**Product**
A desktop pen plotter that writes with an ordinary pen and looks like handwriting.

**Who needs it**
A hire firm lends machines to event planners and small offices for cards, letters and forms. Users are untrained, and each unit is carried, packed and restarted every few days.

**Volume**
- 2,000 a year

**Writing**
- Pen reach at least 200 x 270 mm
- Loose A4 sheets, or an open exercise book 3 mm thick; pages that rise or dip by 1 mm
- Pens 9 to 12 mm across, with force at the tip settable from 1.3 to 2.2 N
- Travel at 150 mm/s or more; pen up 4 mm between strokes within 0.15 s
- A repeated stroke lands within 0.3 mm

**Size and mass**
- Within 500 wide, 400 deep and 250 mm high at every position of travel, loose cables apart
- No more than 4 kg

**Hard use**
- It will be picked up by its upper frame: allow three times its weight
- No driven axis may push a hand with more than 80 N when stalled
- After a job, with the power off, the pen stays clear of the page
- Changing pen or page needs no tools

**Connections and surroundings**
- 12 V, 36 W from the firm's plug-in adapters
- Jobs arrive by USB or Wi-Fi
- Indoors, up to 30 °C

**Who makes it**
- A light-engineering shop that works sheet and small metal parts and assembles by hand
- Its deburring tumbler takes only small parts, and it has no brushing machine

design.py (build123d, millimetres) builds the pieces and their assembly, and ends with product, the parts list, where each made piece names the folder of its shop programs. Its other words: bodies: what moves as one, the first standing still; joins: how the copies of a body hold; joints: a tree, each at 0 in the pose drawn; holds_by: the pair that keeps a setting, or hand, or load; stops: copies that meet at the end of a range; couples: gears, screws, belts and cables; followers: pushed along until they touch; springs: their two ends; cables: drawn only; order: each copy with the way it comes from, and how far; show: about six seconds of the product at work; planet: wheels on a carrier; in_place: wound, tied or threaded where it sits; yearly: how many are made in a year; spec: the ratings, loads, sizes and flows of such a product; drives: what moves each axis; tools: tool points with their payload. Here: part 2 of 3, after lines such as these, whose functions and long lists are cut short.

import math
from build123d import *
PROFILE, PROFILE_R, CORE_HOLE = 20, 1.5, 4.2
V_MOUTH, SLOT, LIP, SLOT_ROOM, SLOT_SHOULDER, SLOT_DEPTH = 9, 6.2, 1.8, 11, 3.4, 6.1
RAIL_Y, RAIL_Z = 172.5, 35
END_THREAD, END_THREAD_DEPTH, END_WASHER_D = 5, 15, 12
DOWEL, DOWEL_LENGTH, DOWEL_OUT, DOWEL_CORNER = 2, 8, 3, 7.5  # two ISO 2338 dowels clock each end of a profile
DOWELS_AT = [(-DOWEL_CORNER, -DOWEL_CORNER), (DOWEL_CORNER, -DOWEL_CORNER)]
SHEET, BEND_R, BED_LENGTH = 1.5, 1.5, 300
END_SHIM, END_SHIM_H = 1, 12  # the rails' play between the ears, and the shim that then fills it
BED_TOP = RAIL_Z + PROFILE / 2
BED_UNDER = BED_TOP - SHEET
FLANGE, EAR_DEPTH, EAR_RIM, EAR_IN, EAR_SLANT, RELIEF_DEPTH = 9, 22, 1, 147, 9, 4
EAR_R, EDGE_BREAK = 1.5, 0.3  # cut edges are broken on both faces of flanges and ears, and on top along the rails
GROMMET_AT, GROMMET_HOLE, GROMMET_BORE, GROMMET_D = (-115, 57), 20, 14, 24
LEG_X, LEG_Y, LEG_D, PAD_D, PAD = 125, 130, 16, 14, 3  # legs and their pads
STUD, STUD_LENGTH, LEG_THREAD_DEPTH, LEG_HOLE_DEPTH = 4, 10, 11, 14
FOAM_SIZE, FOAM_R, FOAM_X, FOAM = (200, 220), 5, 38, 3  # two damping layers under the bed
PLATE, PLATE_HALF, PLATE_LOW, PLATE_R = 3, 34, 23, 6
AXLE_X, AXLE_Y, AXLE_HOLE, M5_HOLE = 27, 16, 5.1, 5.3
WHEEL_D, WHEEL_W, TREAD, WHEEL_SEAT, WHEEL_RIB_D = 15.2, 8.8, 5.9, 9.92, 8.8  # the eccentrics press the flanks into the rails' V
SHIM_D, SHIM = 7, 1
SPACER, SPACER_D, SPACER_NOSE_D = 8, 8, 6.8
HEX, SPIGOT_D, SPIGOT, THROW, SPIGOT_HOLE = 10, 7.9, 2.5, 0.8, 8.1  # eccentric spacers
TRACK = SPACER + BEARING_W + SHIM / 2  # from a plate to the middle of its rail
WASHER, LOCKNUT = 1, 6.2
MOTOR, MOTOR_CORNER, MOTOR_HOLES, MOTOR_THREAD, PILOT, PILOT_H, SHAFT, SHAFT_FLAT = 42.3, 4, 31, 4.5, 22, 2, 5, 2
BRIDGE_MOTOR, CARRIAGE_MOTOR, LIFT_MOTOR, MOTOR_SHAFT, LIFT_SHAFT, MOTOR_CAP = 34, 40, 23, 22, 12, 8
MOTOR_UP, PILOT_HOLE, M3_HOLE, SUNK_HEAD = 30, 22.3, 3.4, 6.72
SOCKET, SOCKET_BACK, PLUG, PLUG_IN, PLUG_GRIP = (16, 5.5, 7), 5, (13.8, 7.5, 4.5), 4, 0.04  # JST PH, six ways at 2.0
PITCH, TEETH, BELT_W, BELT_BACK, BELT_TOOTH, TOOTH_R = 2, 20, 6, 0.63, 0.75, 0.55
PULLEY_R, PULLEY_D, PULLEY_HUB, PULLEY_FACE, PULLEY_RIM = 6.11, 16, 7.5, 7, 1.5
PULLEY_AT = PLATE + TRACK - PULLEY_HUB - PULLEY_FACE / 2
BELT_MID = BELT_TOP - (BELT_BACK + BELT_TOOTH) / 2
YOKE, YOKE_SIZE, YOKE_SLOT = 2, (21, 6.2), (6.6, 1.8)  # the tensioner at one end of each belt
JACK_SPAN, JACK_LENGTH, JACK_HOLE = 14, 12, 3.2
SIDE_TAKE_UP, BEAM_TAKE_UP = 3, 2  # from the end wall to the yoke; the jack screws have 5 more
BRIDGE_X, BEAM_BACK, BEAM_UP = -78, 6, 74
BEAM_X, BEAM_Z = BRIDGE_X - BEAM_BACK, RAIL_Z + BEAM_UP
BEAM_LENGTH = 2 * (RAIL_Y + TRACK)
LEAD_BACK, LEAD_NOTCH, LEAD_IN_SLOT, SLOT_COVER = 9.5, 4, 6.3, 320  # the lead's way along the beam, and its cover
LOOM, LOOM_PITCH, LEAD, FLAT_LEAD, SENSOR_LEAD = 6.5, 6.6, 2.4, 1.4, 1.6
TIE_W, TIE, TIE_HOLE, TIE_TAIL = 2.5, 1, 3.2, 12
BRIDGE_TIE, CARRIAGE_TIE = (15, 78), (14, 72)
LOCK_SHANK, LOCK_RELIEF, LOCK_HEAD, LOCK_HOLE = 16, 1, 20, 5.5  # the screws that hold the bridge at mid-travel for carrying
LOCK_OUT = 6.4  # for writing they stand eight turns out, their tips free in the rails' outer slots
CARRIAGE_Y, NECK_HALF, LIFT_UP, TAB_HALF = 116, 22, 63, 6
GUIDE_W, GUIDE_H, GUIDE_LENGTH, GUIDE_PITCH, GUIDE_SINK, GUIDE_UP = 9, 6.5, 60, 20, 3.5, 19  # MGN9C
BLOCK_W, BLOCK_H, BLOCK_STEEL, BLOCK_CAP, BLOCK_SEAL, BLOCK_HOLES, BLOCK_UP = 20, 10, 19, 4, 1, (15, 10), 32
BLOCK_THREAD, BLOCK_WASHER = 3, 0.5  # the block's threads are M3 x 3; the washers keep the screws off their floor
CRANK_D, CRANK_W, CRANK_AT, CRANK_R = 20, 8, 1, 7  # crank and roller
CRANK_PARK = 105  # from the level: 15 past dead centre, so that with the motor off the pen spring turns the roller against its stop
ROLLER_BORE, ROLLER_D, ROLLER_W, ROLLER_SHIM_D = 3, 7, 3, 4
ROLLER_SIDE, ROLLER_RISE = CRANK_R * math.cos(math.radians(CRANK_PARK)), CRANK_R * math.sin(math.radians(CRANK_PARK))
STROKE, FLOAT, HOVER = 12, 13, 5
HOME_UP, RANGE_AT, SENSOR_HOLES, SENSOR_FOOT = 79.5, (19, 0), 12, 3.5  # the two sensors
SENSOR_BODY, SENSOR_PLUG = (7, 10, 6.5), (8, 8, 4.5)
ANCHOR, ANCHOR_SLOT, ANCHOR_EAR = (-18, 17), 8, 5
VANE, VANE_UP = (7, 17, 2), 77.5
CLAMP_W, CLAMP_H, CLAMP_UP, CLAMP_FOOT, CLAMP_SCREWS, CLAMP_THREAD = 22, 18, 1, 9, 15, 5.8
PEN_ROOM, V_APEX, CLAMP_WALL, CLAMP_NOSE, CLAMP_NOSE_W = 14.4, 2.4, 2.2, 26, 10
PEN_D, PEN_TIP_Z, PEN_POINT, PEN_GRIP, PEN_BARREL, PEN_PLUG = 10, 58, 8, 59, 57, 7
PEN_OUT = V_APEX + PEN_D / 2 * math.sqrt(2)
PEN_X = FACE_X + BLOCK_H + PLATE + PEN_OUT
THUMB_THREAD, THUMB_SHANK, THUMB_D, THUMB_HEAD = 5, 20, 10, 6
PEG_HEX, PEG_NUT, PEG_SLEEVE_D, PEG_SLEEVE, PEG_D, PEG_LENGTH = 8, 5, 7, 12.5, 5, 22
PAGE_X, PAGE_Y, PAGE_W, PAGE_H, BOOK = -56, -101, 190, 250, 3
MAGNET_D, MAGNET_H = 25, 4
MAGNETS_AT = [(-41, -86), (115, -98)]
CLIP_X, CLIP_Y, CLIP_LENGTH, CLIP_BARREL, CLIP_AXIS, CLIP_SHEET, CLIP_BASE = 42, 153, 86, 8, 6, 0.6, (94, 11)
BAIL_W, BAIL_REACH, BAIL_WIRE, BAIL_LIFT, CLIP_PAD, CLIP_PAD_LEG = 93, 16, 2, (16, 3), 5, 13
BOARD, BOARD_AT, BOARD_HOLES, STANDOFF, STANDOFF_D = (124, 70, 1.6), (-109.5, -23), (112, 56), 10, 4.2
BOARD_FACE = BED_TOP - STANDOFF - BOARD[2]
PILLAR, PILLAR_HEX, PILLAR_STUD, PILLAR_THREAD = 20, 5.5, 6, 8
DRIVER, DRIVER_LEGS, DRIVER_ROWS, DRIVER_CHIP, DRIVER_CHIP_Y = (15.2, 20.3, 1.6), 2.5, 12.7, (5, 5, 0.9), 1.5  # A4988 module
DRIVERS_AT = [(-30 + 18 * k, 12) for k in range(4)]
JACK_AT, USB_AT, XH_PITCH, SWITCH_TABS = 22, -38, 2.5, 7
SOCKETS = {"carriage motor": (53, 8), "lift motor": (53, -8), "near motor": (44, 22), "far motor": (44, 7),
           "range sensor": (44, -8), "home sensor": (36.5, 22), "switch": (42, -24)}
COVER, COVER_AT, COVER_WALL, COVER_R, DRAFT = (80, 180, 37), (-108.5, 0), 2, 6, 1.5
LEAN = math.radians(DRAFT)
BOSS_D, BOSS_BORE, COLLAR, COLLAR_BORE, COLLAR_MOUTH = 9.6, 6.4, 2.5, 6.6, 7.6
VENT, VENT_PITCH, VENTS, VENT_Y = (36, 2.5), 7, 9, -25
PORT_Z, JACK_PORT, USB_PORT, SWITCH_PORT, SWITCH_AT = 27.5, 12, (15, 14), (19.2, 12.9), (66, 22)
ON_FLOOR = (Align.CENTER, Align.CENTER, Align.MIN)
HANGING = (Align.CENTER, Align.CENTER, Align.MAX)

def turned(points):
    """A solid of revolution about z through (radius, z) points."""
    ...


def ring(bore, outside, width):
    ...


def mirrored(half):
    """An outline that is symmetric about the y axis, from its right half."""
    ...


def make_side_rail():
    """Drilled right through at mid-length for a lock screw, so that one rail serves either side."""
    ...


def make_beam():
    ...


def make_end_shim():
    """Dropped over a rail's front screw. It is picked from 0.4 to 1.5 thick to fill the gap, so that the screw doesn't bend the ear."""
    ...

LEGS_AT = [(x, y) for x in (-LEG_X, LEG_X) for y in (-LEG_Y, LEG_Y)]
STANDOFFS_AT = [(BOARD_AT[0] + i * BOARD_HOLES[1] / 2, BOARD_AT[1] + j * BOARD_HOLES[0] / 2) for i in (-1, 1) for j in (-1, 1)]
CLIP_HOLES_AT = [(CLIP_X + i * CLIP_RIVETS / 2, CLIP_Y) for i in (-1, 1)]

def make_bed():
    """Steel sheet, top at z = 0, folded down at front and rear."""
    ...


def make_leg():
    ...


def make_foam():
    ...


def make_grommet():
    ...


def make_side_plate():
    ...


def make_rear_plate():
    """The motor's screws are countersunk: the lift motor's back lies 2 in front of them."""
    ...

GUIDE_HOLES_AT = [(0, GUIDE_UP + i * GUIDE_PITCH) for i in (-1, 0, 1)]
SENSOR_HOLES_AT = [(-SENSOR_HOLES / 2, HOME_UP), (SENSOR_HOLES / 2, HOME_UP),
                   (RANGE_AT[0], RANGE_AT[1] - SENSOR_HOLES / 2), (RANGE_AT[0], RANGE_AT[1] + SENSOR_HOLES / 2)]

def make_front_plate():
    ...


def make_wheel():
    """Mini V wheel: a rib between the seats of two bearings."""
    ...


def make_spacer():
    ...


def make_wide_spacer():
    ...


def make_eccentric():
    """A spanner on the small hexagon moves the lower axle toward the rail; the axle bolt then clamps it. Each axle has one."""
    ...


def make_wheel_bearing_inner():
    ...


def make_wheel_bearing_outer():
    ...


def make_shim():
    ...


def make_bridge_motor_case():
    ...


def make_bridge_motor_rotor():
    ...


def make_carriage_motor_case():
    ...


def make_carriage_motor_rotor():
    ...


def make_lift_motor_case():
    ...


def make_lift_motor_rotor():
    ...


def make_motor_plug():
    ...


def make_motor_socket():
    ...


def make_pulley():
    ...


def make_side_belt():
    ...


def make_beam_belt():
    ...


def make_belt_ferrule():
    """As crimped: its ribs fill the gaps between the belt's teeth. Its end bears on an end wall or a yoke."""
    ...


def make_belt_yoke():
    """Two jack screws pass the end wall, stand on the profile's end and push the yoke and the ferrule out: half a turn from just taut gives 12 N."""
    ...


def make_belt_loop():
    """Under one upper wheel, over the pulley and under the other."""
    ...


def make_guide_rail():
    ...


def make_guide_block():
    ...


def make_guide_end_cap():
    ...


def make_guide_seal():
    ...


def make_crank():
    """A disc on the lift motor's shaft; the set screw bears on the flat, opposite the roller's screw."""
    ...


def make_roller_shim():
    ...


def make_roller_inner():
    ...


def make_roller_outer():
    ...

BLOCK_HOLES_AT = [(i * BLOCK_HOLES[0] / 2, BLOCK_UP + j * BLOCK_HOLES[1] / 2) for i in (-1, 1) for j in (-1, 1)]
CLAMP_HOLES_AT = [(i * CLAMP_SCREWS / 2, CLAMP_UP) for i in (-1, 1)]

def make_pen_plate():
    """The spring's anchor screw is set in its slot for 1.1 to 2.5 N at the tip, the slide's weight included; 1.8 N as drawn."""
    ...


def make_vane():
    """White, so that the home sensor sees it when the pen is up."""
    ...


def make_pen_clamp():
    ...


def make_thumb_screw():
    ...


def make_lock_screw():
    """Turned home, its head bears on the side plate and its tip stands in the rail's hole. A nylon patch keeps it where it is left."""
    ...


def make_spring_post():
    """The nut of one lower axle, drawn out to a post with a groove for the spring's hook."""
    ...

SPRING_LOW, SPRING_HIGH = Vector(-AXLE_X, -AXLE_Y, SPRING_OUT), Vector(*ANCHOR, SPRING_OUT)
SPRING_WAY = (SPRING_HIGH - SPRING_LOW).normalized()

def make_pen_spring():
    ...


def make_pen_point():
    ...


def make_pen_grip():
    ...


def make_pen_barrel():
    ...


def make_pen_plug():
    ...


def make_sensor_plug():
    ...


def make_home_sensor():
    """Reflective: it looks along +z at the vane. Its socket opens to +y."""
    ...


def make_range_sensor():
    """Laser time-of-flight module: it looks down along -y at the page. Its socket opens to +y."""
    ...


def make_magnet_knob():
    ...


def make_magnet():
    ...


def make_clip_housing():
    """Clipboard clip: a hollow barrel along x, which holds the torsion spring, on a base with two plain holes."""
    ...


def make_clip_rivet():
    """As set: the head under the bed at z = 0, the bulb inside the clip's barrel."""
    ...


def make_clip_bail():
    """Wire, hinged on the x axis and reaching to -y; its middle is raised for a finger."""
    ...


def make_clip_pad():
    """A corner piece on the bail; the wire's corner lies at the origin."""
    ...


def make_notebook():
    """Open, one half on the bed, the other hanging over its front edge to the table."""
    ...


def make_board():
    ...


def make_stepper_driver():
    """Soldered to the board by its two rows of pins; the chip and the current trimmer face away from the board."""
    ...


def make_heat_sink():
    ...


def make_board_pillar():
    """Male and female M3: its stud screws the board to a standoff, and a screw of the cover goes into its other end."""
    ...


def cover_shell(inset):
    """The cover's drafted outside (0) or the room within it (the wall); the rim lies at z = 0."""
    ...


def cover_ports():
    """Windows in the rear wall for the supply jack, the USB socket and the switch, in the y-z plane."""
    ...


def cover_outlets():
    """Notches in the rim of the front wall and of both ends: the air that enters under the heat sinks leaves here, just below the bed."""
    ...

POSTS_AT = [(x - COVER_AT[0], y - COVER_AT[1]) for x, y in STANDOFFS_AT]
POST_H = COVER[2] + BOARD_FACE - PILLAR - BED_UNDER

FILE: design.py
def make_cover():
    """Its four bosses are screwed to the board's pillars, which their funnel-shaped collars find; it comes off and leaves the board fixed."""
    outside, room, ports, outlets = cover_shell(0), cover_shell(COVER_WALL), cover_ports(), cover_outlets()
    spread = POST_H * math.tan(LEAN)
    with BuildPart() as cover:
        add(outside)
        add(room, mode=Mode.SUBTRACT)
        with Locations(*[(x, y, -COVER[2]) for x, y in POSTS_AT]):
            Cone(BOSS_D / 2 + spread, BOSS_D / 2, POST_H + COLLAR, align=ON_FLOOR)
            Cone(BOSS_BORE / 2 + spread, BOSS_BORE / 2, POST_H - COVER_WALL, align=ON_FLOOR, mode=Mode.SUBTRACT)
            Cylinder(M3_HOLE / 2, POST_H, align=ON_FLOOR, mode=Mode.SUBTRACT)
            with Locations((0, 0, POST_H)):
                Cone(COLLAR_BORE / 2, COLLAR_MOUTH / 2, COLLAR, align=ON_FLOOR, mode=Mode.SUBTRACT)
        rims = cover.edges().filter_by(GeomType.CIRCLE).filter_by(lambda e: e.is_closed and e.radius > M3_HOLE / 2 + 0.1)
        fillet(rims.filter_by_position(Axis.Z, COVER_WALL - COVER[2] - 0.1, COVER_WALL - COVER[2] + 0.1), 1)
        fillet(rims.filter_by_position(Axis.Z, POST_H - COVER_WALL - COVER[2] - 0.1, POST_H - COVER_WALL - COVER[2] + 0.1), 0.4)
        with BuildSketch(Plane.XY.offset(-COVER[2])), Locations((0, VENT_Y)), GridLocations(0, VENT_PITCH, 1, VENTS):
            SlotOverall(*VENT)
        extrude(amount=COVER_WALL, mode=Mode.SUBTRACT)
        extrude(Plane.YZ.offset(-COVER[0] / 2) * ports, 2 * COVER_WALL, dir=(1, 0, 0), mode=Mode.SUBTRACT)
        add(outlets, mode=Mode.SUBTRACT)
    return cover.part


def make_power_switch():
    with BuildPart() as switch:
        Box(21, 15, 2, align=ON_FLOOR)
        Box(19, 12.7, 11, align=HANGING)
        with Locations((0, 0, -11)), GridLocations(SWITCH_TABS, 0, 2, 1):
            Box(0.8, 4.8, 6.1, align=HANGING)
        with BuildSketch(Plane.XZ):
            Polygon((-8.3, 2), (8.3, 2), (8.3, 5.1), (0, 3.1), (-8.3, 3.1), align=None)
        extrude(amount=5, both=True)
    return switch.part


def cable_tie(bundle, wall, tail_angle):
    """A band round a bundle on the z axis and round the wall that lies behind it, on -y."""
    with BuildPart() as tie:
        with BuildSketch():
            for grow, mode in ((TIE, Mode.ADD), (0, Mode.SUBTRACT)):
                with BuildSketch(mode=mode):
                    Circle(bundle / 2 + grow)
                    if wall:
                        Rectangle(bundle + 2 * grow, bundle / 2 + wall + grow, align=(Align.CENTER, Align.MAX))
        extrude(amount=TIE_W / 2, both=True)
        with Locations((-bundle / 2 - TIE / 2, 0.5)):
            Box(3, 4, 4, align=(Align.MAX, Align.CENTER, Align.CENTER))
            with Locations(Location((-2, 0), (0, tail_angle, 0))):
                Box(TIE_TAIL, TIE, TIE_W, align=(Align.MAX, Align.CENTER, Align.CENTER))
    return tie.part


def make_relief_tie():
    """Round both looms under the grommet, wider than its bore, so that no pull reaches the board's plugs."""
    with BuildPart() as tie:
        with BuildSketch():
            SlotCenterToCenter(LOOM_PITCH, LOOM + 2 * TIE, rotation=90)
            SlotCenterToCenter(LOOM_PITCH, LOOM, rotation=90, mode=Mode.SUBTRACT)
        extrude(amount=TIE_W / 2, both=True)
        with Locations((0, (LOOM_PITCH + LOOM + TIE) / 2)):
            Box(4, 3, 4, align=(Align.CENTER, Align.MIN, Align.CENTER))
    return tie.part


def make_slot_cover():
    """Snaps behind the lips of a slot; the profile's axis is z, the slot opens to +y."""
    face, leg, lip = PROFILE / 2, SLOT / 2 - 0.05, PROFILE / 2 - LIP - 0.05
    half = [(leg - 0.6, face - 0.8), (leg - 0.6, lip - 1.1), (leg - 0.2, lip - 1.1), (leg + 0.45, lip), (leg, lip),
            (leg, face - (V_MOUTH - SLOT) / 2), (V_MOUTH / 2 - 0.05, face)]
    with BuildPart() as cover:
        with BuildSketch():
            Polygon(*mirrored(half), align=None)
        extrude(amount=SLOT_COVER / 2, both=True)
    return cover.part


def make_loom_tie():
    return cable_tie(LOOM, PLATE, 70)


def make_lead_tie():
    return cable_tie(LEAD, 0, 35)


# Standard fasteners

CAP_HEADS = {2: (3.8, 1.5), 3: (5.5, 2.5), 5: (8.5, 4)}  # ISO 4762: head, key


def cap_screw(d, length):
    head, key = CAP_HEADS[d]
    with BuildPart() as screw:
        Cylinder(head / 2, d, align=ON_FLOOR)
        Cylinder(d / 2, length, align=HANGING)
        rims = screw.edges().filter_by(GeomType.CIRCLE).sort_by(Axis.Z)
        chamfer([rims[0], rims[-1]], d / 10)
        with BuildSketch(Plane.XY.offset(d)):
            RegularPolygon(key / 2, 6, major_radius=False)
        extrude(amount=-0.55 * d, mode=Mode.SUBTRACT)
    return screw.part


def button_screw(length):
    """ISO 7380 M3."""
    blank = turned([(0, -length), (1.15, -length), (1.5, 0.35 - length), (1.5, 0), (2.85, 0), (2.85, 0.25), (2.2, 1.1), (1.3, 1.65), (0, 1.65)])
    with BuildPart() as screw:
        add(blank)
        with BuildSketch(Plane.XY.offset(1.65)):
            RegularPolygon(1, 6, major_radius=False)
        extrude(amount=-1.1, mode=Mode.SUBTRACT)
    return screw.part


def set_screw(length):
    """ISO 4026 M3."""
    with BuildPart() as screw:
        Cylinder(3 / 2, length, align=HANGING)
        chamfer(screw.edges().filter_by(GeomType.CIRCLE).sort_by(Axis.Z)[0], 0.35)
        with BuildSketch():
            RegularPolygon(0.75, 6, major_radius=False)
        extrude(amount=-1.2, mode=Mode.SUBTRACT)
    return screw.part


def nut(d, flats, height, collar=0):
    with BuildPart() as part:
        with BuildSketch():
            RegularPolygon(flats / 2, 6, major_radius=False)
        extrude(amount=height - collar)
        if collar:
            with Locations((0, 0, height)):
                Cone(flats / 2 - 0.25, flats / 2 - 0.8, collar, align=HANGING)
        Hole(d / 2)
    return part.part


def make_axle_bolt():
    return cap_screw(5, 30)


def make_carriage_bolt():
    return cap_screw(5, 40)


def make_end_screw():
    return cap_screw(END_THREAD, 16)


def make_m3_screw():
    return cap_screw(3, 6)


def make_cover_screw():
    return cap_screw(3, 8)


def make_anchor_screw():
    return cap_screw(3, 12)


def make_sensor_screw():
    return cap_screw(2, 6)


def make_motor_screw():
    return button_screw(6)


def make_sunk_screw():
    """ISO 10642 M3 x 6."""
    blank = turned([(0, -6), (1.2, -6), (1.5, -5.7), (1.5, 1.5 - SUNK_HEAD / 2), (SUNK_HEAD / 2, 0), (0, 0)])
    with BuildPart() as screw:
        add(blank)
        with BuildSketch():
            RegularPolygon(1, 6, major_radius=False)
        extrude(amount=-1.3, mode=Mode.SUBTRACT)
    return screw.part


def make_clamp_screw():
    return button_screw(8)


def make_roller_screw():
    return button_screw(10)


def make_vane_screw():
    return button_screw(5)


def make_set_screw():
    return set_screw(5)


def make_jack_screw():
    return set_screw(JACK_LENGTH)


def make_dowel():
    r = DOWEL / 2
    return turned([(0, 0), (r - 0.2, 0), (r, 0.2), (r, DOWEL_LENGTH - 0.2), (r - 0.2, DOWEL_LENGTH), (0, DOWEL_LENGTH)])


def make_locknut():
    return nut(5, 8, LOCKNUT, 1.5)


def make_anchor_nut():
    return nut(3, 5.5, 2.4)


def make_washer():
    return ring(5.3, 10, WASHER)


def make_block_washer():
    return ring(3.2, 7, BLOCK_WASHER)


def make_end_washer():
    return ring(5.3, END_WASHER_D, WASHER)


def make_leg_stud():
    return turned([(0, 0), (STUD / 2, 0), (STUD / 2, STUD_LENGTH - 0.45), (STUD / 2 - 0.45, STUD_LENGTH), (0, STUD_LENGTH)])


def make_standoff():
    return turned([(0, 0), (STANDOFF_D / 2, 0), (STANDOFF_D / 2, STANDOFF), (1.5, STANDOFF), (1.5, 3), (0, 3)])


def make_foot_pad():
    return turned([(0, 0), (PAD_D / 2, 0), (PAD_D / 2 - 1.1, -PAD), (0, -PAD)])


# Places

def upright(origin, way):
    """A place whose z points along the way, and whose y points up."""
    return Plane(origin, x_dir=Vector(0, 0, 1).cross(Vector(way)), z_dir=way).location


TURNED_OVER = Rot(180, 0, 0)
TRUCKS = [upright((BRIDGE_X, -BEAM_LENGTH / 2, RAIL_Z), (0, 1, 0)), upright((BRIDGE_X, BEAM_LENGTH / 2, RAIL_Z), (0, -1, 0)),
          upright((BEAM_X - TRACK, CARRIAGE_Y, BEAM_Z), (1, 0, 0))]
FACE = TRUCKS[2] * Pos(0, 0, 2 * TRACK + PLATE)
SLIDE = FACE * Pos(0, 0, BLOCK_H)
FRONT_TRUCK = upright((BEAM_X + TRACK, CARRIAGE_Y, BEAM_Z), (-1, 0, 0))
AXLES = [truck * Pos(i * AXLE_X, j * AXLE_Y) for truck in TRUCKS for j in (1, -1) for i in (-1, 1)]
SPRING_AXLE = 10
SPACERS = [truck * Pos(i * AXLE_X, AXLE_Y) for truck in (*TRUCKS, FRONT_TRUCK) for i in (-1, 1)]
ECCENTRICS = [truck * Pos(i * (AXLE_X - THROW), -AXLE_Y) * Rot(0, 0, 90 - 90 * i) for truck in TRUCKS for i in (-1, 1)]
BEARINGS = [axle * Pos(0, 0, z) for axle in AXLES for z in (SPACER, TRACK + SHIM / 2)]
BOLT_HEAD = Pos(0, 0, -PLATE - WASHER) * TURNED_OVER
LOCKS = [truck * Pos(0, 0, LOCK_SHANK - PLATE - LOCK_OUT) * TURNED_OVER for truck in TRUCKS[:2]]
NUTS = [axle * Pos(0, 0, 2 * TRACK - SPACER + SHIM) for axle in AXLES[:8]] + [axle * Pos(0, 0, 2 * TRACK + PLATE + WASHER) for axle in AXLES[8:]]
WASHERS = [axle * Pos(0, 0, -PLATE - WASHER) for axle in AXLES] + [axle * Pos(0, 0, 2 * TRACK + PLATE) for axle in AXLES[8:]]
MOTORS = [truck * Pos(0, MOTOR_UP, -PLATE) for truck in TRUCKS] + [FACE * Pos(0, LIFT_UP, -PLATE)]
MOTOR_SOCKETS = [motor * Pos(0, MOTOR / 2, SOCKET_BACK - length) for motor, length in zip(MOTORS, (BRIDGE_MOTOR, BRIDGE_MOTOR, CARRIAGE_MOTOR, LIFT_MOTOR))]
MOTOR_PLUGS = [socket * Pos(0, SOCKET[1] - PLUG_IN) for socket in MOTOR_SOCKETS]
MOTOR_SCREWS = [motor * Pos(i * MOTOR_HOLES / 2, j * MOTOR_HOLES / 2, PLATE) for motor in MOTORS for i in (-1, 1) for j in (-1, 1)]
PULLEYS = [motor * Pos(0, 0, PULLEY_AT) for motor in MOTORS[:3]]
LIFT_ROTOR = MOTORS[3] * Rot(0, 0, CRANK_PARK + 90)
CRANK = LIFT_ROTOR * Pos(0, 0, PLATE + CRANK_AT)
SET_SCREWS = [pulley * Pos(0, 0, PULLEY_HUB / 2) * turn * Pos(0, 0, r + 5) for pulley in PULLEYS
              for turn, r in ((Rot(-90, 0, 0), SHAFT_FLAT), (Rot(0, 90, 0), SHAFT / 2))] + [CRANK * Pos(0, SHAFT_FLAT + 5, CRANK_W / 2) * Rot(-90, 0, 0)]
ROLLER = SLIDE * Pos(ROLLER_SIDE, LIFT_UP + ROLLER_RISE)
ENDS = [upright((i * (BED_LENGTH / 2 + SHEET), y, RAIL_Z), (i, 0, 0)) for y in (-RAIL_Y, RAIL_Y) for i in (-1, 1)] + \
       [upright((BEAM_X, j * (BEAM_LENGTH / 2 + PLATE), BEAM_Z), (0, j, 0)) for j in (-1, 1)]
PROFILE_ENDS = [end * Pos(0, 0, -wall) for end, wall in zip(ENDS, (SHEET, SHEET + END_SHIM, SHEET, SHEET + END_SHIM, PLATE, PLATE))]
# The side belts are tensioned at the rear, the beam's belt at the far end.
FIXED_ENDS, JACKED_ENDS, OUTWARD = (1, 3, 4), (0, 2, 5), Rot(0, -90, 0)
YOKE_SEATS = [ENDS[n] * Pos(0, 0, gap) for n, gap in zip(JACKED_ENDS, (SIDE_TAKE_UP, SIDE_TAKE_UP, BEAM_TAKE_UP))]
FERRULES = [place * OUTWARD for n, seat in zip(FIXED_ENDS, YOKE_SEATS) for place in (ENDS[n], seat * Pos(0, 0, YOKE))]
JACK_SCREWS = [PROFILE_ENDS[n] * Pos(i * JACK_SPAN / 2, BELT_MID, JACK_LENGTH) for n in JACKED_ENDS for i in (-1, 1)]
HOME_SENSOR, RANGE_SENSOR = FACE * Pos(0, HOME_UP), FACE * Pos(*RANGE_AT)
SENSOR_PLUGS = [HOME_SENSOR * Pos(0, SENSOR_BODY[1] - 5, SENSOR_BODY[2] / 2 - 0.3), RANGE_SENSOR * Pos(0, 1, 9.4)]
PEN = Pos(PEN_X, CARRIAGE_Y, PEN_TIP_Z)
SPRING = FACE * Plane(SPRING_LOW + SPRING_WAY * PEG_D / 2, z_dir=SPRING_WAY).location
BAIL_SLOPE = math.degrees(math.asin((CLIP_AXIS - BOOK - BAIL_WIRE - 0.15) / BAIL_REACH))
BAIL = Pos(CLIP_X, CLIP_Y, BED_TOP + CLIP_AXIS) * Rot(BAIL_SLOPE, 0, 0)
CONTROLLER = Plane((*BOARD_AT, BED_TOP - STANDOFF), x_dir=(0, 1, 0), z_dir=(0, 0, -1)).location
DRIVERS = [CONTROLLER * Pos(x, y, BOARD[2]) for x, y in DRIVERS_AT]
SWITCH = upright((COVER_AT[0] - COVER[0] / 2 + (BED_UNDER - SWITCH_AT[1]) * math.tan(LEAN), *SWITCH_AT), (-math.cos(LEAN), 0, -math.sin(LEAN)))
LOOM_TIES = [Pos(BRIDGE_X + BRIDGE_TIE[0], BEAM_LENGTH / 2 + PLATE + LOOM / 2, RAIL_Z + BRIDGE_TIE[1]),
             Plane((BEAM_X - TRACK - PLATE - LOOM / 2, CARRIAGE_Y + CARRIAGE_TIE[0], BEAM_Z + CARRIAGE_TIE[1]), x_dir=(0, 0, 1), z_dir=(0, -1, 0)).location]
LEAD_TIE = Plane((BEAM_X - LEAD_BACK, -BEAM_LENGTH / 2 - PLATE - 2.2, BEAM_Z), x_dir=(1, 0, 0), z_dir=(0, -1, 0)).location

if __name__ == "__main__":
    rail, side_plate, side_belt, loop = make_side_rail(), make_side_plate(), make_side_belt(), make_belt_loop()
    wheel, inner, outer, shim = make_wheel(), make_wheel_bearing_inner(), make_wheel_bearing_outer(), make_shim()
    spacer, eccentric, washer, locknut = make_spacer(), make_eccentric(), make_washer(), make_locknut()
    axle_bolt, carriage_bolt, end_screw, end_washer = make_axle_bolt(), make_carriage_bolt(), make_end_screw(), make_end_washer()
    case, rotor, socket, plug, pulley = make_bridge_motor_case(), make_bridge_motor_rotor(), make_motor_socket(), make_motor_plug(), make_pulley()
    m3_screw, rivet, clamp_screw, grub = make_m3_screw(), make_clip_rivet(), make_clamp_screw(), make_set_screw()
    sensor_plug, sensor_screw, end_cap, anchor_nut = make_sensor_plug(), make_sensor_screw(), make_guide_end_cap(), make_anchor_nut()
    leg, stud, pad, foam, standoff, cover_screw = make_leg(), make_leg_stud(), make_foot_pad(), make_foam(), make_standoff(), make_cover_screw()
    knob, magnet, clip_pad, loom_tie, motor_screw = make_magnet_knob(), make_magnet(), make_clip_pad(), make_loom_tie(), make_motor_screw()
    sunk_screw, block_washer, roller_shim = make_sunk_screw(), make_block_washer(), make_roller_shim()
    dowel, end_shim, ferrule, yoke, jack_screw = make_dowel(), make_end_shim(), make_belt_ferrule(), make_belt_yoke(), make_jack_screw()
    driver, sink, pillar, wide_spacer, seal = make_stepper_driver(), make_heat_sink(), make_board_pillar(), make_wide_spacer(), make_guide_seal()
    lock_screw = make_lock_screw()
    assembly = Compound(children=[
        Location((0, 0, BED_TOP)) * make_bed(),  # Bed-1
        *[Location((x, y, BED_TOP), (180, 0, 0)) * stud for x, y in LEGS_AT],  # Leg stud
        *[Location((x, y, PAD)) * leg for x, y in LEGS_AT],  # Leg
        *[Location((x, y, PAD)) * pad for x, y in LEGS_AT],  # Foot pad
        *[Location((FOAM_X, 0, BED_UNDER - layer * FOAM)) * foam for layer in (1, 2)],  # Foam
        Location((*GROMMET_AT, BED_TOP)) * make_grommet(),  # Grommet-1
        *[Location((x, y, BED_TOP), (180, 0, 0)) * standoff for x, y in STANDOFFS_AT],  # Standoff
        CONTROLLER * make_board(),  # Board-1
        *[place * driver for place in DRIVERS],  # Stepper driver
        *[place * Pos(0, DRIVER_CHIP_Y, DRIVER_LEGS + DRIVER[2] + DRIVER_CHIP[2]) * sink for place in DRIVERS],  # Heat sink
        *[Location((x, y, BOARD_FACE), (180, 0, 0)) * pillar for x, y in STANDOFFS_AT],  # Board pillar
        Location((*COVER_AT, BED_UNDER)) * make_cover(),  # Cover-1
        *[Location((x, y, BOARD_FACE - PILLAR - COVER_WALL), (180, 0, 0)) * cover_screw for x, y in STANDOFFS_AT],  # Cover screw
        SWITCH * make_power_switch(),  # Power switch-1
        *[Location((-END_SHIM / 2, y, RAIL_Z)) * rail for y in (-RAIL_Y, RAIL_Y)],  # Side rail
        *[PROFILE_ENDS[n] * end_shim for n in FIXED_ENDS[:2]],  # End shim
        *[end * Pos(x, y, DOWEL_OUT - DOWEL_LENGTH) * dowel for end in PROFILE_ENDS for x, y in DOWELS_AT],  # Dowel
        *[end * end_washer for end in ENDS],  # End washer
        *[end * Pos(0, 0, WASHER) * end_screw for end in ENDS],  # End screw
        *[ENDS[n] * OUTWARD * side_belt for n in FIXED_ENDS[:2]],  # Side belt
        *[place * ferrule for place in FERRULES],  # Belt ferrule
        *[seat * Pos(0, BELT_MID) * yoke for seat in YOKE_SEATS],  # Belt yoke
        *[place * jack_screw for place in JACK_SCREWS],  # Jack screw
        *[Location((BRIDGE_X, y, RAIL_Z), (90, 0, 0)) * side_plate for y in (-BEAM_LENGTH / 2, BEAM_LENGTH / 2 + PLATE)],  # Side plate
        *[place * lock_screw for place in LOCKS],  # Lock screw
        Location((BEAM_X, 0, BEAM_Z), (0, 0, 90)) * make_beam(),  # Beam-1
        ENDS[FIXED_ENDS[2]] * OUTWARD * make_beam_belt(),  # Beam belt-1
        TRUCKS[2] * Pos(0, 0, -PLATE) * make_rear_plate(),  # Rear plate-1
        FACE * Pos(0, 0, -PLATE) * make_front_plate(),  # Front plate-1
        *[axle * Pos(0, 0, TRACK) * wheel for axle in AXLES],  # Wheel
        *[place * inner for place in BEARINGS],  # Wheel bearing inner
        *[place * outer for place in BEARINGS],  # Wheel bearing outer
        *[axle * Pos(0, 0, TRACK - SHIM / 2) * shim for axle in AXLES],  # Wheel shim
        *[place * spacer for place in SPACERS],  # Spacer
        *[FRONT_TRUCK * Pos(i * AXLE_X, -AXLE_Y) * wide_spacer for i in (-1, 1)],  # Wide spacer
        *[place * eccentric for place in ECCENTRICS],  # Eccentric
        *[place * Pos(THROW, 0, SPACER - SHIM) * shim for place in ECCENTRICS],  # Eccentric shim
        *[place * Pos(0, 0, -SHIM) * shim for place in NUTS[:8]],  # Nut shim
        *[axle * BOLT_HEAD * axle_bolt for axle in AXLES[:8]],  # Axle bolt
        *[axle * BOLT_HEAD * carriage_bolt for axle in AXLES[8:]],  # Carriage bolt
        *[place * washer for place in WASHERS],  # Washer
        *[place * locknut for n, place in enumerate(NUTS) if n != SPRING_AXLE],  # Locknut
        NUTS[SPRING_AXLE] * make_spring_post(),  # Spring post-1
        *[place * case for place in MOTORS[:2]],  # Bridge motor case
        *[place * rotor for place in MOTORS[:2]],  # Bridge motor rotor
        *[place * socket for place in MOTOR_SOCKETS[:2]],  # Bridge motor socket
        MOTORS[2] * make_carriage_motor_case(),  # Carriage motor case-1
        MOTORS[2] * make_carriage_motor_rotor(),  # Carriage motor rotor-1
        MOTOR_SOCKETS[2] * socket,  # Carriage motor socket-1
        MOTORS[3] * make_lift_motor_case(),  # Lift motor case-1
        LIFT_ROTOR * make_lift_motor_rotor(),  # Lift motor rotor-1
        MOTOR_SOCKETS[3] * socket,  # Lift motor socket-1
        *[place * plug for place in MOTOR_PLUGS],  # Motor plug
        *[place * motor_screw for place in MOTOR_SCREWS[:8] + MOTOR_SCREWS[12:]],  # Motor screw
        *[place * sunk_screw for place in MOTOR_SCREWS[8:12]],  # Sunk screw
        *[place * pulley for place in PULLEYS],  # Pulley
        *[place * grub for place in SET_SCREWS],  # Set screw
        *[truck * Pos(0, 0, TRACK) * loop for truck in TRUCKS],  # Belt loop
        FACE * Pos(0, GUIDE_UP) * make_guide_rail(),  # Guide rail-1
        *[FACE * Pos(x, y, GUIDE_H - GUIDE_SINK) * m3_screw for x, y in GUIDE_HOLES_AT],  # Guide screw
        FACE * Pos(0, BLOCK_UP) * make_guide_block(),  # Guide block-1
        *[FACE * Pos(0, BLOCK_UP + j * (BLOCK_STEEL + BLOCK_CAP) / 2) * end_cap for j in (-1, 1)],  # Guide end cap
        *[FACE * Pos(0, BLOCK_UP + j * ((BLOCK_STEEL + BLOCK_SEAL) / 2 + BLOCK_CAP)) * seal for j in (-1, 1)],  # Guide seal
        CRANK * make_crank(),  # Crank-1
        *[ROLLER * Pos(0, 0, z) * roller_shim for z in (-SHIM, ROLLER_W)],  # Roller shim
        ROLLER * Pos(0, 0, ROLLER_W + SHIM) * make_roller_screw(),  # Roller screw-1
        ROLLER * make_roller_inner(),  # Roller inner-1
        ROLLER * make_roller_outer(),  # Roller outer-1
        SLIDE * make_pen_plate(),  # Pen plate-1
        *[SLIDE * Pos(x, y, PLATE) * block_washer for x, y in BLOCK_HOLES_AT],  # Block washer
        *[SLIDE * Pos(x, y, PLATE + BLOCK_WASHER) * m3_screw for x, y in BLOCK_HOLES_AT],  # Block screw
        SLIDE * Pos(0, CLAMP_UP, PLATE) * Rot(90, 0, 0) * make_pen_clamp(),  # Pen clamp-1
        *[SLIDE * Pos(x, y) * TURNED_OVER * clamp_screw for x, y in CLAMP_HOLES_AT],  # Clamp screw
        SLIDE * Pos(0, CLAMP_UP, PLATE + PEN_OUT + PEN_D / 2) * make_thumb_screw(),  # Thumb screw-1
        SLIDE * Pos(0, VANE_UP, PLATE) * make_vane(),  # Vane-1
        SLIDE * Pos(0, VANE_UP, PLATE + VANE[2]) * make_vane_screw(),  # Vane screw-1
        SLIDE * Pos(*ANCHOR, 3 * PLATE + 0.4) * make_anchor_screw(),  # Anchor screw-1
        *[SLIDE * Pos(*ANCHOR, z) * anchor_nut for z in (PLATE, -2.4)],  # Anchor nut
        SPRING * make_pen_spring(),  # Pen spring-1
        PEN * make_pen_point(),  # Pen point-1
        PEN * Pos(0, 0, PEN_POINT) * make_pen_grip(),  # Pen grip-1
        PEN * Pos(0, 0, PEN_POINT + PEN_GRIP) * make_pen_barrel(),  # Pen barrel-1
        PEN * Pos(0, 0, PEN_POINT + PEN_GRIP + PEN_BARREL) * make_pen_plug(),  # Pen plug-1
        HOME_SENSOR * make_home_sensor(),  # Home sensor-1
        RANGE_SENSOR * make_range_sensor(),  # Range sensor-1
        *[place * sensor_plug for place in SENSOR_PLUGS],  # Sensor plug
        *[FACE * Pos(x, y, SENSOR_FOOT) * sensor_screw for x, y in SENSOR_HOLES_AT],  # Sensor screw
        *[place * loom_tie for place in LOOM_TIES],  # Loom tie
        LEAD_TIE * make_lead_tie(),  # Lead tie-1
        Location((*GROMMET_AT, BED_UNDER - 4)) * make_relief_tie(),  # Relief tie-1
        Plane((BEAM_X, 0, BEAM_Z), x_dir=(0, 0, -1), z_dir=(0, 1, 0)).location * make_slot_cover(),  # Slot cover-1
        Location((CLIP_X, CLIP_Y, BED_TOP)) * make_clip_housing(),  # Clip housing-1
        BAIL * make_clip_bail(),  # Clip bail-1
        *[BAIL * Pos(i * BAIL_W / 2, -BAIL_REACH) * Rot(0, 0, 45 + 45 * i) * clip_pad for i in (-1, 1)],  # Clip pad
        *[Location((x, y, BED_UNDER)) * rivet for x, y in CLIP_HOLES_AT],  # Clip rivet
        Location((PAGE_X, PAGE_Y, BED_TOP)) * make_notebook(),  # Notebook-1
        *[Location((x, y, BED_TOP + BOOK)) * knob for x, y in MAGNETS_AT],  # Magnet knob
        *[Location((x, y, BED_TOP + BOOK)) * magnet for x, y in MAGNETS_AT],  # Magnet
    ])


# The product

def each(piece, *numbers):
    return [f"{piece}-{n}" for n in numbers]


def some(piece, first, count):
    return each(piece, *range(first, first + count))


def point(place, *at):
    return [round(v, 2) for v in (place * Pos(*at)).position] if at else [round(v, 2) for v in place.position]


def heading(place, *way):
    return [round(v, 4) for v in (place * Pos(*way)).position - place.position]


def put(copies, way=None, travel=30):
    copies = [copies] if isinstance(copies, str) else copies
    return {"put": copies, "from": list(way), "travel": travel} if way else {"put": copies}


def made(folder, material, finish, **more):
    return {"folder": folder, "material": material, "finish": finish, **more}


def bought(name, material, finish, grams, **more):
    return {"bought": name, "material": material, "finish": finish, "grams": grams, **more}


def tapped(start, end):
    return {"male": False, "d": 3, "pitch": 0.5, "from": list(start), "to": list(end)}


def motor_parts(t, *parts):
    name, n = (("Bridge", 1), ("Bridge", 2), ("Carriage", 1), ("Lift", 1))[t]
    return [f"{name} motor {part}-{n}" for part in parts or ("case", "rotor", "socket")]


def motor_screws(t):
    return some("Sunk screw", 1, 4) if t == 2 else some("Motor screw", 4 * min(t, 2) + 1, 4)


def bolts(t):
    return some("Carriage bolt", 1, 4) if t == 2 else some("Axle bolt", 4 * t + 1, 4)


def nuts(t):
    return [*some("Locknut", 9, 3), "Spring post-1"] if t == 2 else some("Locknut", 4 * t + 1, 4)


def truck_copies(t):
    """What rides on truck t without turning."""
    return [*bolts(t), *some("Washer", 4 * t + 1, 4), *nuts(t),
            *some("Wheel bearing inner", 8 * t + 1, 8), *some("Wheel shim", 4 * t + 1, 4), *some("Spacer", 2 * t + 1, 2),
            *some("Eccentric", 2 * t + 1, 2), *some("Eccentric shim", 2 * t + 1, 2), *motor_screws(t),
            *motor_parts(t, "case", "socket"), f"Motor plug-{t + 1}", f"Belt loop-{t + 1}"]


def wheel_steps(a):
    """Two bearings pressed into a wheel, with the shim between them."""
    out, back = heading(AXLES[a], 0, 0, 1), heading(AXLES[a], 0, 0, -1)
    bearing = lambda n: [f"Wheel bearing outer-{n}", f"Wheel bearing inner-{n}"]
    return {"group": f"wheel {a + 1}", "steps": [put(f"Wheel-{a + 1}"), put(bearing(2 * a + 1), back, 12),
                                                 put(f"Wheel shim-{a + 1}", out, 12), put(bearing(2 * a + 2), out, 12)]}

def truck_steps(t, plate):
    """A plate with its motor, pulley, axles and wheels."""
    out, back, axles = heading(TRUCKS[t], 0, 0, 1), heading(TRUCKS[t], 0, 0, -1), range(4 * t, 4 * t + 4)
    return [put(plate), put(motor_parts(t), back),
            put(motor_screws(t), out), put(f"Pulley-{t + 1}", out),
            *[put(f"Set screw-{n + 1}", heading(SET_SCREWS[n], 0, 0, 1), 12) for n in (2 * t, 2 * t + 1)],
            put(some("Eccentric", 2 * t + 1, 2), out), put(some("Washer", 4 * t + 1, 4), back), put(bolts(t), back, 60),
            put([*some("Spacer", 2 * t + 1, 2), *some("Eccentric shim", 2 * t + 1, 2)], out, 50),
            *[step for a in axles for step in (wheel_steps(a), put(f"@wheel {a + 1}", out, 50))]]


def belt_copies(t):
    return [*some("Belt ferrule", 2 * t + 1, 2), f"Belt yoke-{t + 1}", *some("Jack screw", 2 * t + 1, 2)]


def belt_steps(t):
    """The belt, cut 25 too long, is threaded and crimped at its fixed end, then drawn taut through the yoke, crimped there and jacked out."""
    fixed, jacked = heading(ENDS[FIXED_ENDS[t]], 0, 0, 1), heading(ENDS[JACKED_ENDS[t]], 0, 0, 1)
    return [{"put": [BELTS[t]], "in_place": "threaded"}, {"put": [f"Belt loop-{t + 1}"], "in_place": "threaded"},
            put(f"Belt ferrule-{2 * t + 1}", fixed, 15), put(f"Belt yoke-{t + 1}", jacked, 20),
            put(some("Jack screw", 2 * t + 1, 2), jacked, 25), put(f"Belt ferrule-{2 * t + 2}", jacked, 15)]


def screw_steps(*ends):
    return [put(f"{piece}-{n + 1}", heading(ENDS[n], 0, 0, 1), 25) for n in ends for piece in ("End washer", "End screw")]


def dowel_steps(*ends):
    return [put(some("Dowel", 2 * n + 1, 2), heading(ENDS[n], 0, 0, 1), 12) for n in ends]


def side_steps(t):
    """A side plate is rolled onto its rail, and both go between the bed's ears from the side."""
    out, back = heading(TRUCKS[t], 0, 0, 1), heading(TRUCKS[t], 0, 0, -1)
    return [{"group": f"side {t + 1}", "steps": [*truck_steps(t, f"Side plate-{t + 1}"), put(some("Nut shim", 4 * t + 1, 4), out),
                                                 put(nuts(t), out), put(f"Side rail-{t + 1}", FRONT, 120),
                                                 put(f"Lock screw-{t + 1}", back)]},
            put(f"@side {t + 1}", back, 50)]


def rail_steps(t):
    """The screws are started, the shim is dropped in, and the dowels are pressed in through the ears' slots."""
    return [*screw_steps(2 * t, 2 * t + 1), put(f"End shim-{t + 1}", UP, 20), *dowel_steps(2 * t, 2 * t + 1)]


UP, DOWN, FRONT, REAR, NEAR, FAR = (0, 0, 1), (0, 0, -1), (1, 0, 0), (-1, 0, 0), (0, -1, 0), (0, 1, 0)
BRIDGE_STEPPER = "NEMA 17 stepper motor 42 x 34, 1.8 degrees, 1.3 A, 0.22 N m"
CARRIAGE_STEPPER = "NEMA 17 stepper motor 42 x 40, 1.8 degrees, 1.5 A, 0.4 N m"
LIFT_STEPPER = "NEMA 17 stepper motor 42 x 23, shaft cut to 12, 1.8 degrees, 0.7 A, 0.13 N m"
GUIDE, GEL_PEN, CLIP = "miniature linear guide MGN9C, rail 60", "gel pen 10 x 131", "clipboard wire clip 100 with torsion spring"
BALL_BEARING, BELT = "ball bearing MR105ZZ 5 x 10 x 4", "GT2 open toothed belt 6 wide"
PLATE_ALLOY, PROFILE_ALLOY, BLACK = "aluminium 6061-T6", "aluminium 6063-T6", "black anodised"
MOTOR_THREADS = [tapped((i * MOTOR_HOLES / 2, j * MOTOR_HOLES / 2, 0), (i * MOTOR_HOLES / 2, j * MOTOR_HOLES / 2, -MOTOR_THREAD))
                 for i in (-1, 1) for j in (-1, 1)]
SHIMS = bought("precision shim 5 x 7 x 1", "steel", "steel", 0.15)
PEN_COPIES = ["Pen point-1", "Pen grip-1", "Pen barrel-1", "Pen plug-1"]
GUIDE_SCREWS = some("Guide screw", 1, 3)
GUIDE_COPIES = ["Guide block-1", *each("Guide end cap", 1, 2), *each("Guide seal", 1, 2)]
CLAMP_COPIES = ["Pen plate-1", "Pen clamp-1", *each("Clamp screw", 1, 2), "Thumb screw-1", "Vane-1", "Vane screw-1", "Anchor screw-1", *each("Anchor nut", 1, 2)]
ROTORS, RUNS_ON, TRACKS = ["near rotor", "far rotor", "carriage rotor"], ["bridge", "bridge", "carriage"], ["Side rail-1", "Side rail-2", "Beam-1"]
BELTS, SENSES = ["Side belt-1", "Side belt-2", "Beam belt-1"], [-1, 1, 1]
DEGREES_A_MM = 360 / (PITCH * TEETH)
# The lower wheels stop the bridge at the ears; the side plates stop the carriage. The controller's own limits lie 1 inside these stops.
BRIDGE_END = BED_LENGTH / 2 - AXLE_X - math.sqrt((WHEEL_D / 2) ** 2 - (AXLE_Y + PROFILE / 2 - EAR_DEPTH + EDGE_BREAK) ** 2)
BRIDGE_RANGE = [round(-BRIDGE_END - BRIDGE_X, 1), round(BRIDGE_END - BRIDGE_X, 1)]
CARRIAGE_END = BEAM_LENGTH / 2 - AXLE_X - WHEEL_D / 2
CARRIAGE_RANGE = [round(-CARRIAGE_END - CARRIAGE_Y, 1), round(CARRIAGE_END - CARRIAGE_Y, 1)]


def crank_angle(drop):
    """From the parked crank to where the pen is this much lower."""
    return round(math.degrees(math.asin((ROLLER_RISE - drop) / CRANK_R)) - CRANK_PARK, 1)


TO_PAGE = PEN_TIP_Z - BED_TOP - BOOK
WRITING, HOVERING = crank_angle(TO_PAGE), crank_angle(TO_PAGE - HOVER)
STROKES = [[(25, -20), (25, -38), (61, -38), (61, -20), (25, -20)], [(43, -8), (43, -54)],
           [(93, -8), (97, -14)], [(76, -19), (114, -19)], [(105, -19), (95, -40), (77, -54)], [(85, -19), (95, -40), (113, -54)],
           [(120, -155), (165, -155)]]
FEED, PEN_SECONDS, PARK_SECONDS = 190, 0.12, 0.2


def handwriting(strokes):
    """To the start of each stroke, pen down, along it, pen up; then back to the origin, where the crank parks."""
    steps, at = [{"move": {"crank": HOVERING}, "seconds": PARK_SECONDS, "steady": True}], (0, 0)
    for stroke in (*strokes, [at]):
        for n, (x, y) in enumerate(stroke):
            steps.append({"move": {"bridge": x, "carriage": y}, "seconds": round(math.dist(at, (x, y)) / FEED + 0.01, 2), "steady": True})
            at = x, y
            if len(stroke) > 1 and n in (0, len(stroke) - 1):
                steps.append({"move": {"crank": HOVERING if n else WRITING}, "seconds": PEN_SECONDS, "steady": True})
    return [*steps, {"move": {"crank": 0}, "seconds": PARK_SECONDS, "steady": True}]


def cable(d, *points):
    return {"d": d, "finish": "black plastic", "through": [[body, [round(v, 1) for v in at], list(way)] for body, at, way in points]}


def at_plug(body, plug, height):
    return body, point(plug, 0, height, 0), DOWN


def from_socket(name, pin=0):
    x, y = SOCKETS[name]
    return "base", point(CONTROLLER, x, y + pin, BOARD[2]), DOWN


def switch_lead(side):
    """From one pin of the switch's socket to one of its tabs."""
    start = from_socket("switch", side * XH_PITCH / 2)
    x, y, _ = start[1]
    return cable(1.6, start, ("base", (x, y, 22), DOWN), ("base", (x + 5, y + 15, 13 + side), (0.5, 1, 0)),
                 ("base", (-122, SWITCH_AT[0] - 10 - 3.5 * side, 15.5 + 1.5 * side), (0.2, 1, 0.3)), ("base", point(SWITCH, side * SWITCH_TABS / 2, 0, -17.1), REAR))


def board_lead(d, name, loom, side):
    """From a socket on the board, under the cover, up into a loom."""
    x, y, _ = from_socket(name)[1]
    return cable(d, from_socket(name), ("base", (x, y, 22), DOWN), ("base", ((x + loom[0] + side) / 2, (y + loom[1]) / 2, 11.5), (loom[0] + side - x, loom[1] - y, 0)),
                 ("base", (loom[0] + side, loom[1], 24), UP), ("base", (loom[0] + side, loom[1], loom[2]), UP))


CARRIAGE_LOOM, BRIDGE_LOOM = [(GROMMET_AT[0], GROMMET_AT[1] + side * LOOM_PITCH / 2, 36) for side in (-1, 1)]
CARRIAGE_FORK, BRIDGE_FORK = point(LOOM_TIES[1], 0, 0, -4), point(LOOM_TIES[0], 0, 0, -4)
LEAD_X, OUTSIDE = BEAM_X - LEAD_BACK, BEAM_LENGTH / 2 + PLATE
# Rails: 12 V 3 A from a plug-in adapter at the jack J1, through the fuse and the rocker switch, which cuts the drives;
# 3.3 V 0.5 A from the board's step-down module, for the ESP32-C3 (USB and radio), the drivers' logic and both sensors.
# Carriage loom: driver A1 to the carriage motor (1 A), A2 to the lift motor (0.7 A), the home sensor's input, the range sensor's I2C.
# Bridge loom: driver A3 to the near motor (1.3 A) by the beam's rear slot, A4 to the far one (1.3 A), with one coil reversed.
# Motor leads are four wires of AWG 24 (the lift motor's lie flat), sensor leads AWG 28.
# A3 and A4 lose 1.6 W each when hot; with their heat sinks (45 K/W) in 40 C of air in the vented cover, the chips reach about 115 C.
# The motors run open loop. For the origin, bridge and carriage are released and pushed onto their stops, which squares the bridge;
# the lift's driver has an enable line of its own, and its crank is parked first.
# The leads end in keyed JST plugs at the board too, and the looms are spiral-wrapped; neither those plugs nor the wrap are drawn
# Each loom is at least a tenth longer than the farthest corner of travel asks.
CABLES = [
    cable(LOOM, ("base", CARRIAGE_LOOM, UP), ("base", (*CARRIAGE_LOOM[:2], BED_TOP + 2), UP), ("base", (-139, 42, 65), (-1, -0.6, 0)),
          ("base", (-184, 9, 58), (-1, -0.4, -0.1)), ("base", (-268, 27, 61), (-0.7, 0.6, 0.7)), ("bridge", (-251, 54, 104), (1, 0.6, 1)),
          ("carriage", (-167, 81, 148), (1, 0.4, 0.55)), ("carriage", point(LOOM_TIES[1], 0, 0, 8), FAR), ("carriage", CARRIAGE_FORK, FAR)),
    cable(LOOM, ("base", BRIDGE_LOOM, UP), ("base", (*BRIDGE_LOOM[:2], BED_TOP + 2), UP), ("base", (-156, 69, 70), (-0.9, 0.3, 0.2)),
          ("base", (-203, 101, 99), (-0.2, 0.5, 0.8)), ("bridge", (-184, 154, 150), (0.6, 0.7, 0.4)), ("bridge", (-104, 195, 153), (0.9, 0.2, -0.3)),
          ("bridge", point(LOOM_TIES[0], 0, 0, 6), DOWN), ("bridge", BRIDGE_FORK, DOWN)),
    cable(LEAD, ("bridge", BRIDGE_FORK, DOWN), ("bridge", (-65, 199, 100), (-0.3, 1, 0)), ("bridge", (-73, 210, 104), (-0.5, 1, 0)), at_plug("bridge", MOTOR_PLUGS[1], PLUG[1])),
    cable(LEAD, ("bridge", BRIDGE_FORK, DOWN), ("bridge", (-73, 195, 97), (-1, 0.3, 0)), ("bridge", (-89, 201, 106), (-1, 0, 0.5)), ("bridge", (LEAD_X, OUTSIDE + 3, BEAM_Z), NEAR),
          *[("bridge", (BEAM_X - back, y, BEAM_Z), NEAR) for back, y in ((LEAD_BACK, BEAM_LENGTH / 2), (LEAD_IN_SLOT, SLOT_COVER / 2 + 5),
                                                                         (LEAD_IN_SLOT, -SLOT_COVER / 2 - 5), (LEAD_BACK, -BEAM_LENGTH / 2))],
          ("bridge", (LEAD_X, -OUTSIDE - 4, BEAM_Z), NEAR),
          ("bridge", (-85, -207, 105), (0.6, -1, -0.1)), at_plug("bridge", MOTOR_PLUGS[0], PLUG[1])),
    cable(LEAD, ("carriage", CARRIAGE_FORK, FAR), ("carriage", (-112, 143, 179), (-1, 0, -0.2)), ("carriage", (-128, 126, 178), (-0.5, -1, 0)), at_plug("carriage", MOTOR_PLUGS[2], PLUG[1])),
    cable(FLAT_LEAD, ("carriage", CARRIAGE_FORK, FAR), ("carriage", (-102, 140, 187), UP), ("carriage", (-99, 130, 197), (0.3, -1, 0.7)),
          ("carriage", (-92, 120, 206.5), (0.5, -1, 0.2)), at_plug("carriage", MOTOR_PLUGS[3], PLUG[1])),
    cable(SENSOR_LEAD, ("carriage", CARRIAGE_FORK, FAR), ("carriage", (-90, 141, 190), (1, 0, 0.9)), ("carriage", (-72, 122, 205), (1, -1, 0.2)),
          at_plug("carriage", SENSOR_PLUGS[0], SENSOR_PLUG[1])),
    cable(SENSOR_LEAD, ("carriage", CARRIAGE_FORK, FAR), ("carriage", (-92, 143, 179), (1, 0, -0.3)), ("carriage", (-66, 142, 162), (0.5, -0.2, -1)),
          ("carriage", (-59, 135, 128), DOWN), at_plug("carriage", SENSOR_PLUGS[1], SENSOR_PLUG[1])),
    board_lead(LEAD, "carriage motor", CARRIAGE_LOOM, 1.3), board_lead(FLAT_LEAD, "lift motor", CARRIAGE_LOOM, -1.3),
    board_lead(SENSOR_LEAD, "home sensor", CARRIAGE_LOOM, 2.4), board_lead(SENSOR_LEAD, "range sensor", CARRIAGE_LOOM, -2.4),
    board_lead(LEAD, "near motor", BRIDGE_LOOM, 1.3), board_lead(LEAD, "far motor", BRIDGE_LOOM, -1.3),
    switch_lead(-1), switch_lead(1),
]

product = {
    "name": "Gantry handwriting plotter",
    "yearly": 2000,
    "pieces": {
        "Bed": made("bed", "mild steel S235", "#2b3033 paint"),
        "Side rail": made("side_rail", PROFILE_ALLOY, BLACK),
        "Beam": made("beam", PROFILE_ALLOY, BLACK),
        "Side plate": made("side_plate", PLATE_ALLOY, BLACK, threads=[
            {"male": False, "d": THUMB_THREAD, "pitch": 0.8, "from": [0, 0, 0], "to": [0, 0, PLATE]}]),
        "Rear plate": made("rear_plate", PLATE_ALLOY, BLACK),
        "Front plate": made("front_plate", PLATE_ALLOY, BLACK),
        "Pen plate": made("pen_plate", PLATE_ALLOY, BLACK),
        "Pen clamp": made("pen_clamp", PROFILE_ALLOY, BLACK, threads=[
            {"male": False, "d": THUMB_THREAD, "pitch": 0.8, "from": [0, CLAMP_NOSE, 0], "to": [0, CLAMP_NOSE - 6, 0]}]),
        "Thumb screw": made("thumb_screw", "brass C360", "nickel", threads=[
            {"male": True, "d": THUMB_THREAD, "pitch": 0.8, "from": [0, 0, 0], "to": [0, 0, THUMB_SHANK - 2]}]),
        "Lock screw": made("lock_screw", "free-cutting steel 11SMnPb30", "nickel", threads=[
            {"male": True, "d": THUMB_THREAD, "pitch": 0.8, "from": [0, 0, 0], "to": [0, 0, LOCK_SHANK - LOCK_RELIEF]}]),
        "Crank": made("crank", PLATE_ALLOY, BLACK),
        "Vane": made("vane", "acetal (POM)", "white plastic"),
        "Pen spring": made("pen_spring", "stainless steel 304", "stainless steel"),
        "Spring post": made("spring_post", "free-cutting steel 11SMnPb30", "nickel"),
        "Wheel": made("wheel", "acetal (POM)", "black plastic"),
        "Spacer": made("spacer", PLATE_ALLOY, "aluminium"),
        "Wide spacer": made("wide_spacer", PLATE_ALLOY, "aluminium"),
        "End shim": made("end_shim", "steel DC01", "blackened steel"),
        "Belt yoke": made("belt_yoke", "mild steel S235", "blackened steel"),
        "Eccentric": made("eccentric", "free-cutting steel 11SMnPb30", "nickel"),
        "Leg": made("leg", PLATE_ALLOY, BLACK),
        "Foam": made("foam", "foam", "dark grey foam"),
        "Magnet knob": made("magnet_knob", "ABS", "black plastic"),
        "Cover": made("cover", "ABS", "black plastic"),
        "Board": made("board", "FR4", "green plastic"),
        "Stepper driver": bought("A4988 stepper driver module 8 to 35 V, 2 A with a heat sink", "FR4", "#b3261e plastic", 1.5),
        "Heat sink": bought("aluminium heat sink 9 x 9 x 12 with thermal adhesive", "aluminium", "aluminium", 1.4),
        "Board pillar": bought("hexagon pillar M3 x 20, male and female", "brass", "brass", 3.8, threads=[
            tapped((0, 0, PILLAR), (0, 0, PILLAR - PILLAR_THREAD)), {**tapped((0, 0, 0), (0, 0, -PILLAR_STUD)), "male": True}]),
        "Bridge motor case": bought(BRIDGE_STEPPER, "steel", "#26282b paint", 211, threads=MOTOR_THREADS),
        "Bridge motor rotor": bought(BRIDGE_STEPPER, "steel", "steel", 8.5),
        "Bridge motor socket": bought(BRIDGE_STEPPER, "PA6", "white plastic", 0.5),
        "Carriage motor case": bought(CARRIAGE_STEPPER, "steel", "#26282b paint", 260, threads=MOTOR_THREADS),
        "Carriage motor rotor": bought(CARRIAGE_STEPPER, "steel", "steel", 9),
        "Carriage motor socket": bought(CARRIAGE_STEPPER, "PA6", "white plastic", 0.5),
        "Lift motor case": bought(LIFT_STEPPER, "steel", "#26282b paint", 130, threads=MOTOR_THREADS),
        "Lift motor rotor": bought(LIFT_STEPPER, "steel", "steel", 5),
        "Lift motor socket": bought(LIFT_STEPPER, "PA6", "white plastic", 0.5),
        "Motor plug": bought("JST PHR-6 plug", "PA6", "white plastic", 0.5),
        "Pulley": bought("GT2 pulley, 20 teeth, bore 5", "aluminium", "aluminium", 6, threads=[
            tapped((0, PULLEY_D / 2, PULLEY_HUB / 2), (0, SHAFT / 2, PULLEY_HUB / 2)),
            tapped((PULLEY_D / 2, 0, PULLEY_HUB / 2), (SHAFT / 2, 0, PULLEY_HUB / 2))]),
        "Side belt": bought(f"{BELT}, its run in a side rail", "rubber CR", "black rubber", 2.5),
        "Beam belt": bought(f"{BELT}, its run in the beam", "rubber CR", "black rubber", 3),
        "Belt loop": bought(f"{BELT}, its loop over a pulley", "rubber CR", "black rubber", 0.6),
        "Belt ferrule": bought("crimp ferrule for a GT2 belt 6 wide", "steel", "blackened steel", 1, set=True),
        "Wheel bearing inner": bought(BALL_BEARING, "steel", "steel", 0.5),
        "Wheel bearing outer": bought(BALL_BEARING, "steel", "steel", 0.8),
        "Wheel shim": SHIMS, "Eccentric shim": SHIMS, "Nut shim": SHIMS,
        "Guide rail": bought(GUIDE, "steel", "steel", 26),
        "Guide block": bought(GUIDE, "steel", "blackened steel", 14, threads=[
            tapped((x, y - BLOCK_UP, BLOCK_H), (x, y - BLOCK_UP, BLOCK_H - BLOCK_THREAD)) for x, y in BLOCK_HOLES_AT]),
        "Guide end cap": bought(GUIDE, "acetal (POM)", "#0f6b45 plastic", 0.7),
        "Guide seal": bought(GUIDE, "rubber NBR", "#8f1d1d plastic", 0.1),
        "Roller screw": {"bought": "ISO7380 M3x10", "finish": "nickel"},
        "Roller shim": bought("precision shim 3 x 4 x 1", "steel", "steel", 0.04),
        "Roller inner": {"bought": "BEARING 683"},
        "Roller outer": {"bought": "BEARING 683"},
        "Pen point": bought(GEL_PEN, "steel", "chrome", 0.5),
        "Pen grip": bought(GEL_PEN, "PC", "#7d8688 plastic", 4),
        "Pen barrel": bought(GEL_PEN, "PC", "#dcdfdc plastic", 3),
        "Pen plug": bought(GEL_PEN, "PP", "black plastic", 0.4),
        "Home sensor": bought("reflective optical home sensor 3.3 V 20 mA", "PC", "black plastic", 0.8),
        "Range sensor": bought("laser time-of-flight range sensor 3.3 V 20 mA, I2C", "PC", "black plastic", 1.5),
        "Sensor plug": bought("JST ZH plug", "PA6", "white plastic", 0.3),
        "Power switch": {"bought": "SWITCH rocker"},
        "Grommet": bought("rubber grommet for a hole of 20", "rubber EPDM", "black rubber", 1),
        "Loom tie": bought("cable tie 2.5 x 100", "PA6", "black plastic", 0.2, flexible=True),
        "Lead tie": bought("cable tie 2.5 x 60", "PA6", "black plastic", 0.15, flexible=True),
        "Relief tie": bought("cable tie 2.5 x 100, trimmed", "PA6", "black plastic", 0.15, flexible=True),
        "Slot cover": bought("slot cover strip for slot 6, cut to 320", "PP", "black plastic", 2.5, flexible=True),
        "Clip housing": bought(CLIP, "steel", "chrome", 20),
        "Clip bail": bought(CLIP, "steel", "chrome", 5),
        "Clip pad": bought(CLIP, "PP", "black plastic", 0.4),
        "Magnet": {"bought": f"MAGNET {MAGNET_D}x{MAGNET_H}"},
        "Notebook": bought("exercise book 190 x 250", "card", "#ece9d6 paint", 180, prop=True),
        "Foot pad": {"bought": f"FOOT {PAD_D}x{PAD}"},
        "Leg stud": {"bought": "STUD M4x10", "finish": "#2b3033 paint"},
        "Standoff": bought("blind self-clinching standoff M3 x 10", "steel", "#2b3033 paint", 0.7, threads=[tapped((0, 0, STANDOFF), (0, 0, 3))]),
        "Axle bolt": {"bought": "ISO4762 M5x30", "finish": "nickel"},
        "Carriage bolt": {"bought": "ISO4762 M5x40", "finish": "nickel"},
        "End screw": {"bought": "ISO4762 M5x16", "finish": "blackened steel"},
        "Washer": {"bought": "ISO7089 M5"},
        "End washer": bought("plain washer 5.3 x 12 x 1", "steel", "zinc steel", 0.7),
        "Dowel": {"bought": f"ISO2338 {DOWEL}x{DOWEL_LENGTH}", "finish": "blackened steel"},
        "Jack screw": {"bought": f"ISO4026 M3x{JACK_LENGTH}"},
        "Locknut": {"bought": "ISO7040 M5"},
        "Motor screw": {"bought": "ISO7380 M3x6", "finish": "nickel"},
        "Sunk screw": {"bought": "ISO10642 M3x6"},
        "Guide screw": {"bought": "ISO4762 M3x6", "finish": "nickel"},
        "Block screw": {"bought": "ISO4762 M3x6", "finish": "blackened steel"},
        "Block washer": {"bought": "ISO7089 M3", "finish": "blackened steel"},
        "Cover screw": {"bought": "ISO4762 M3x8"},
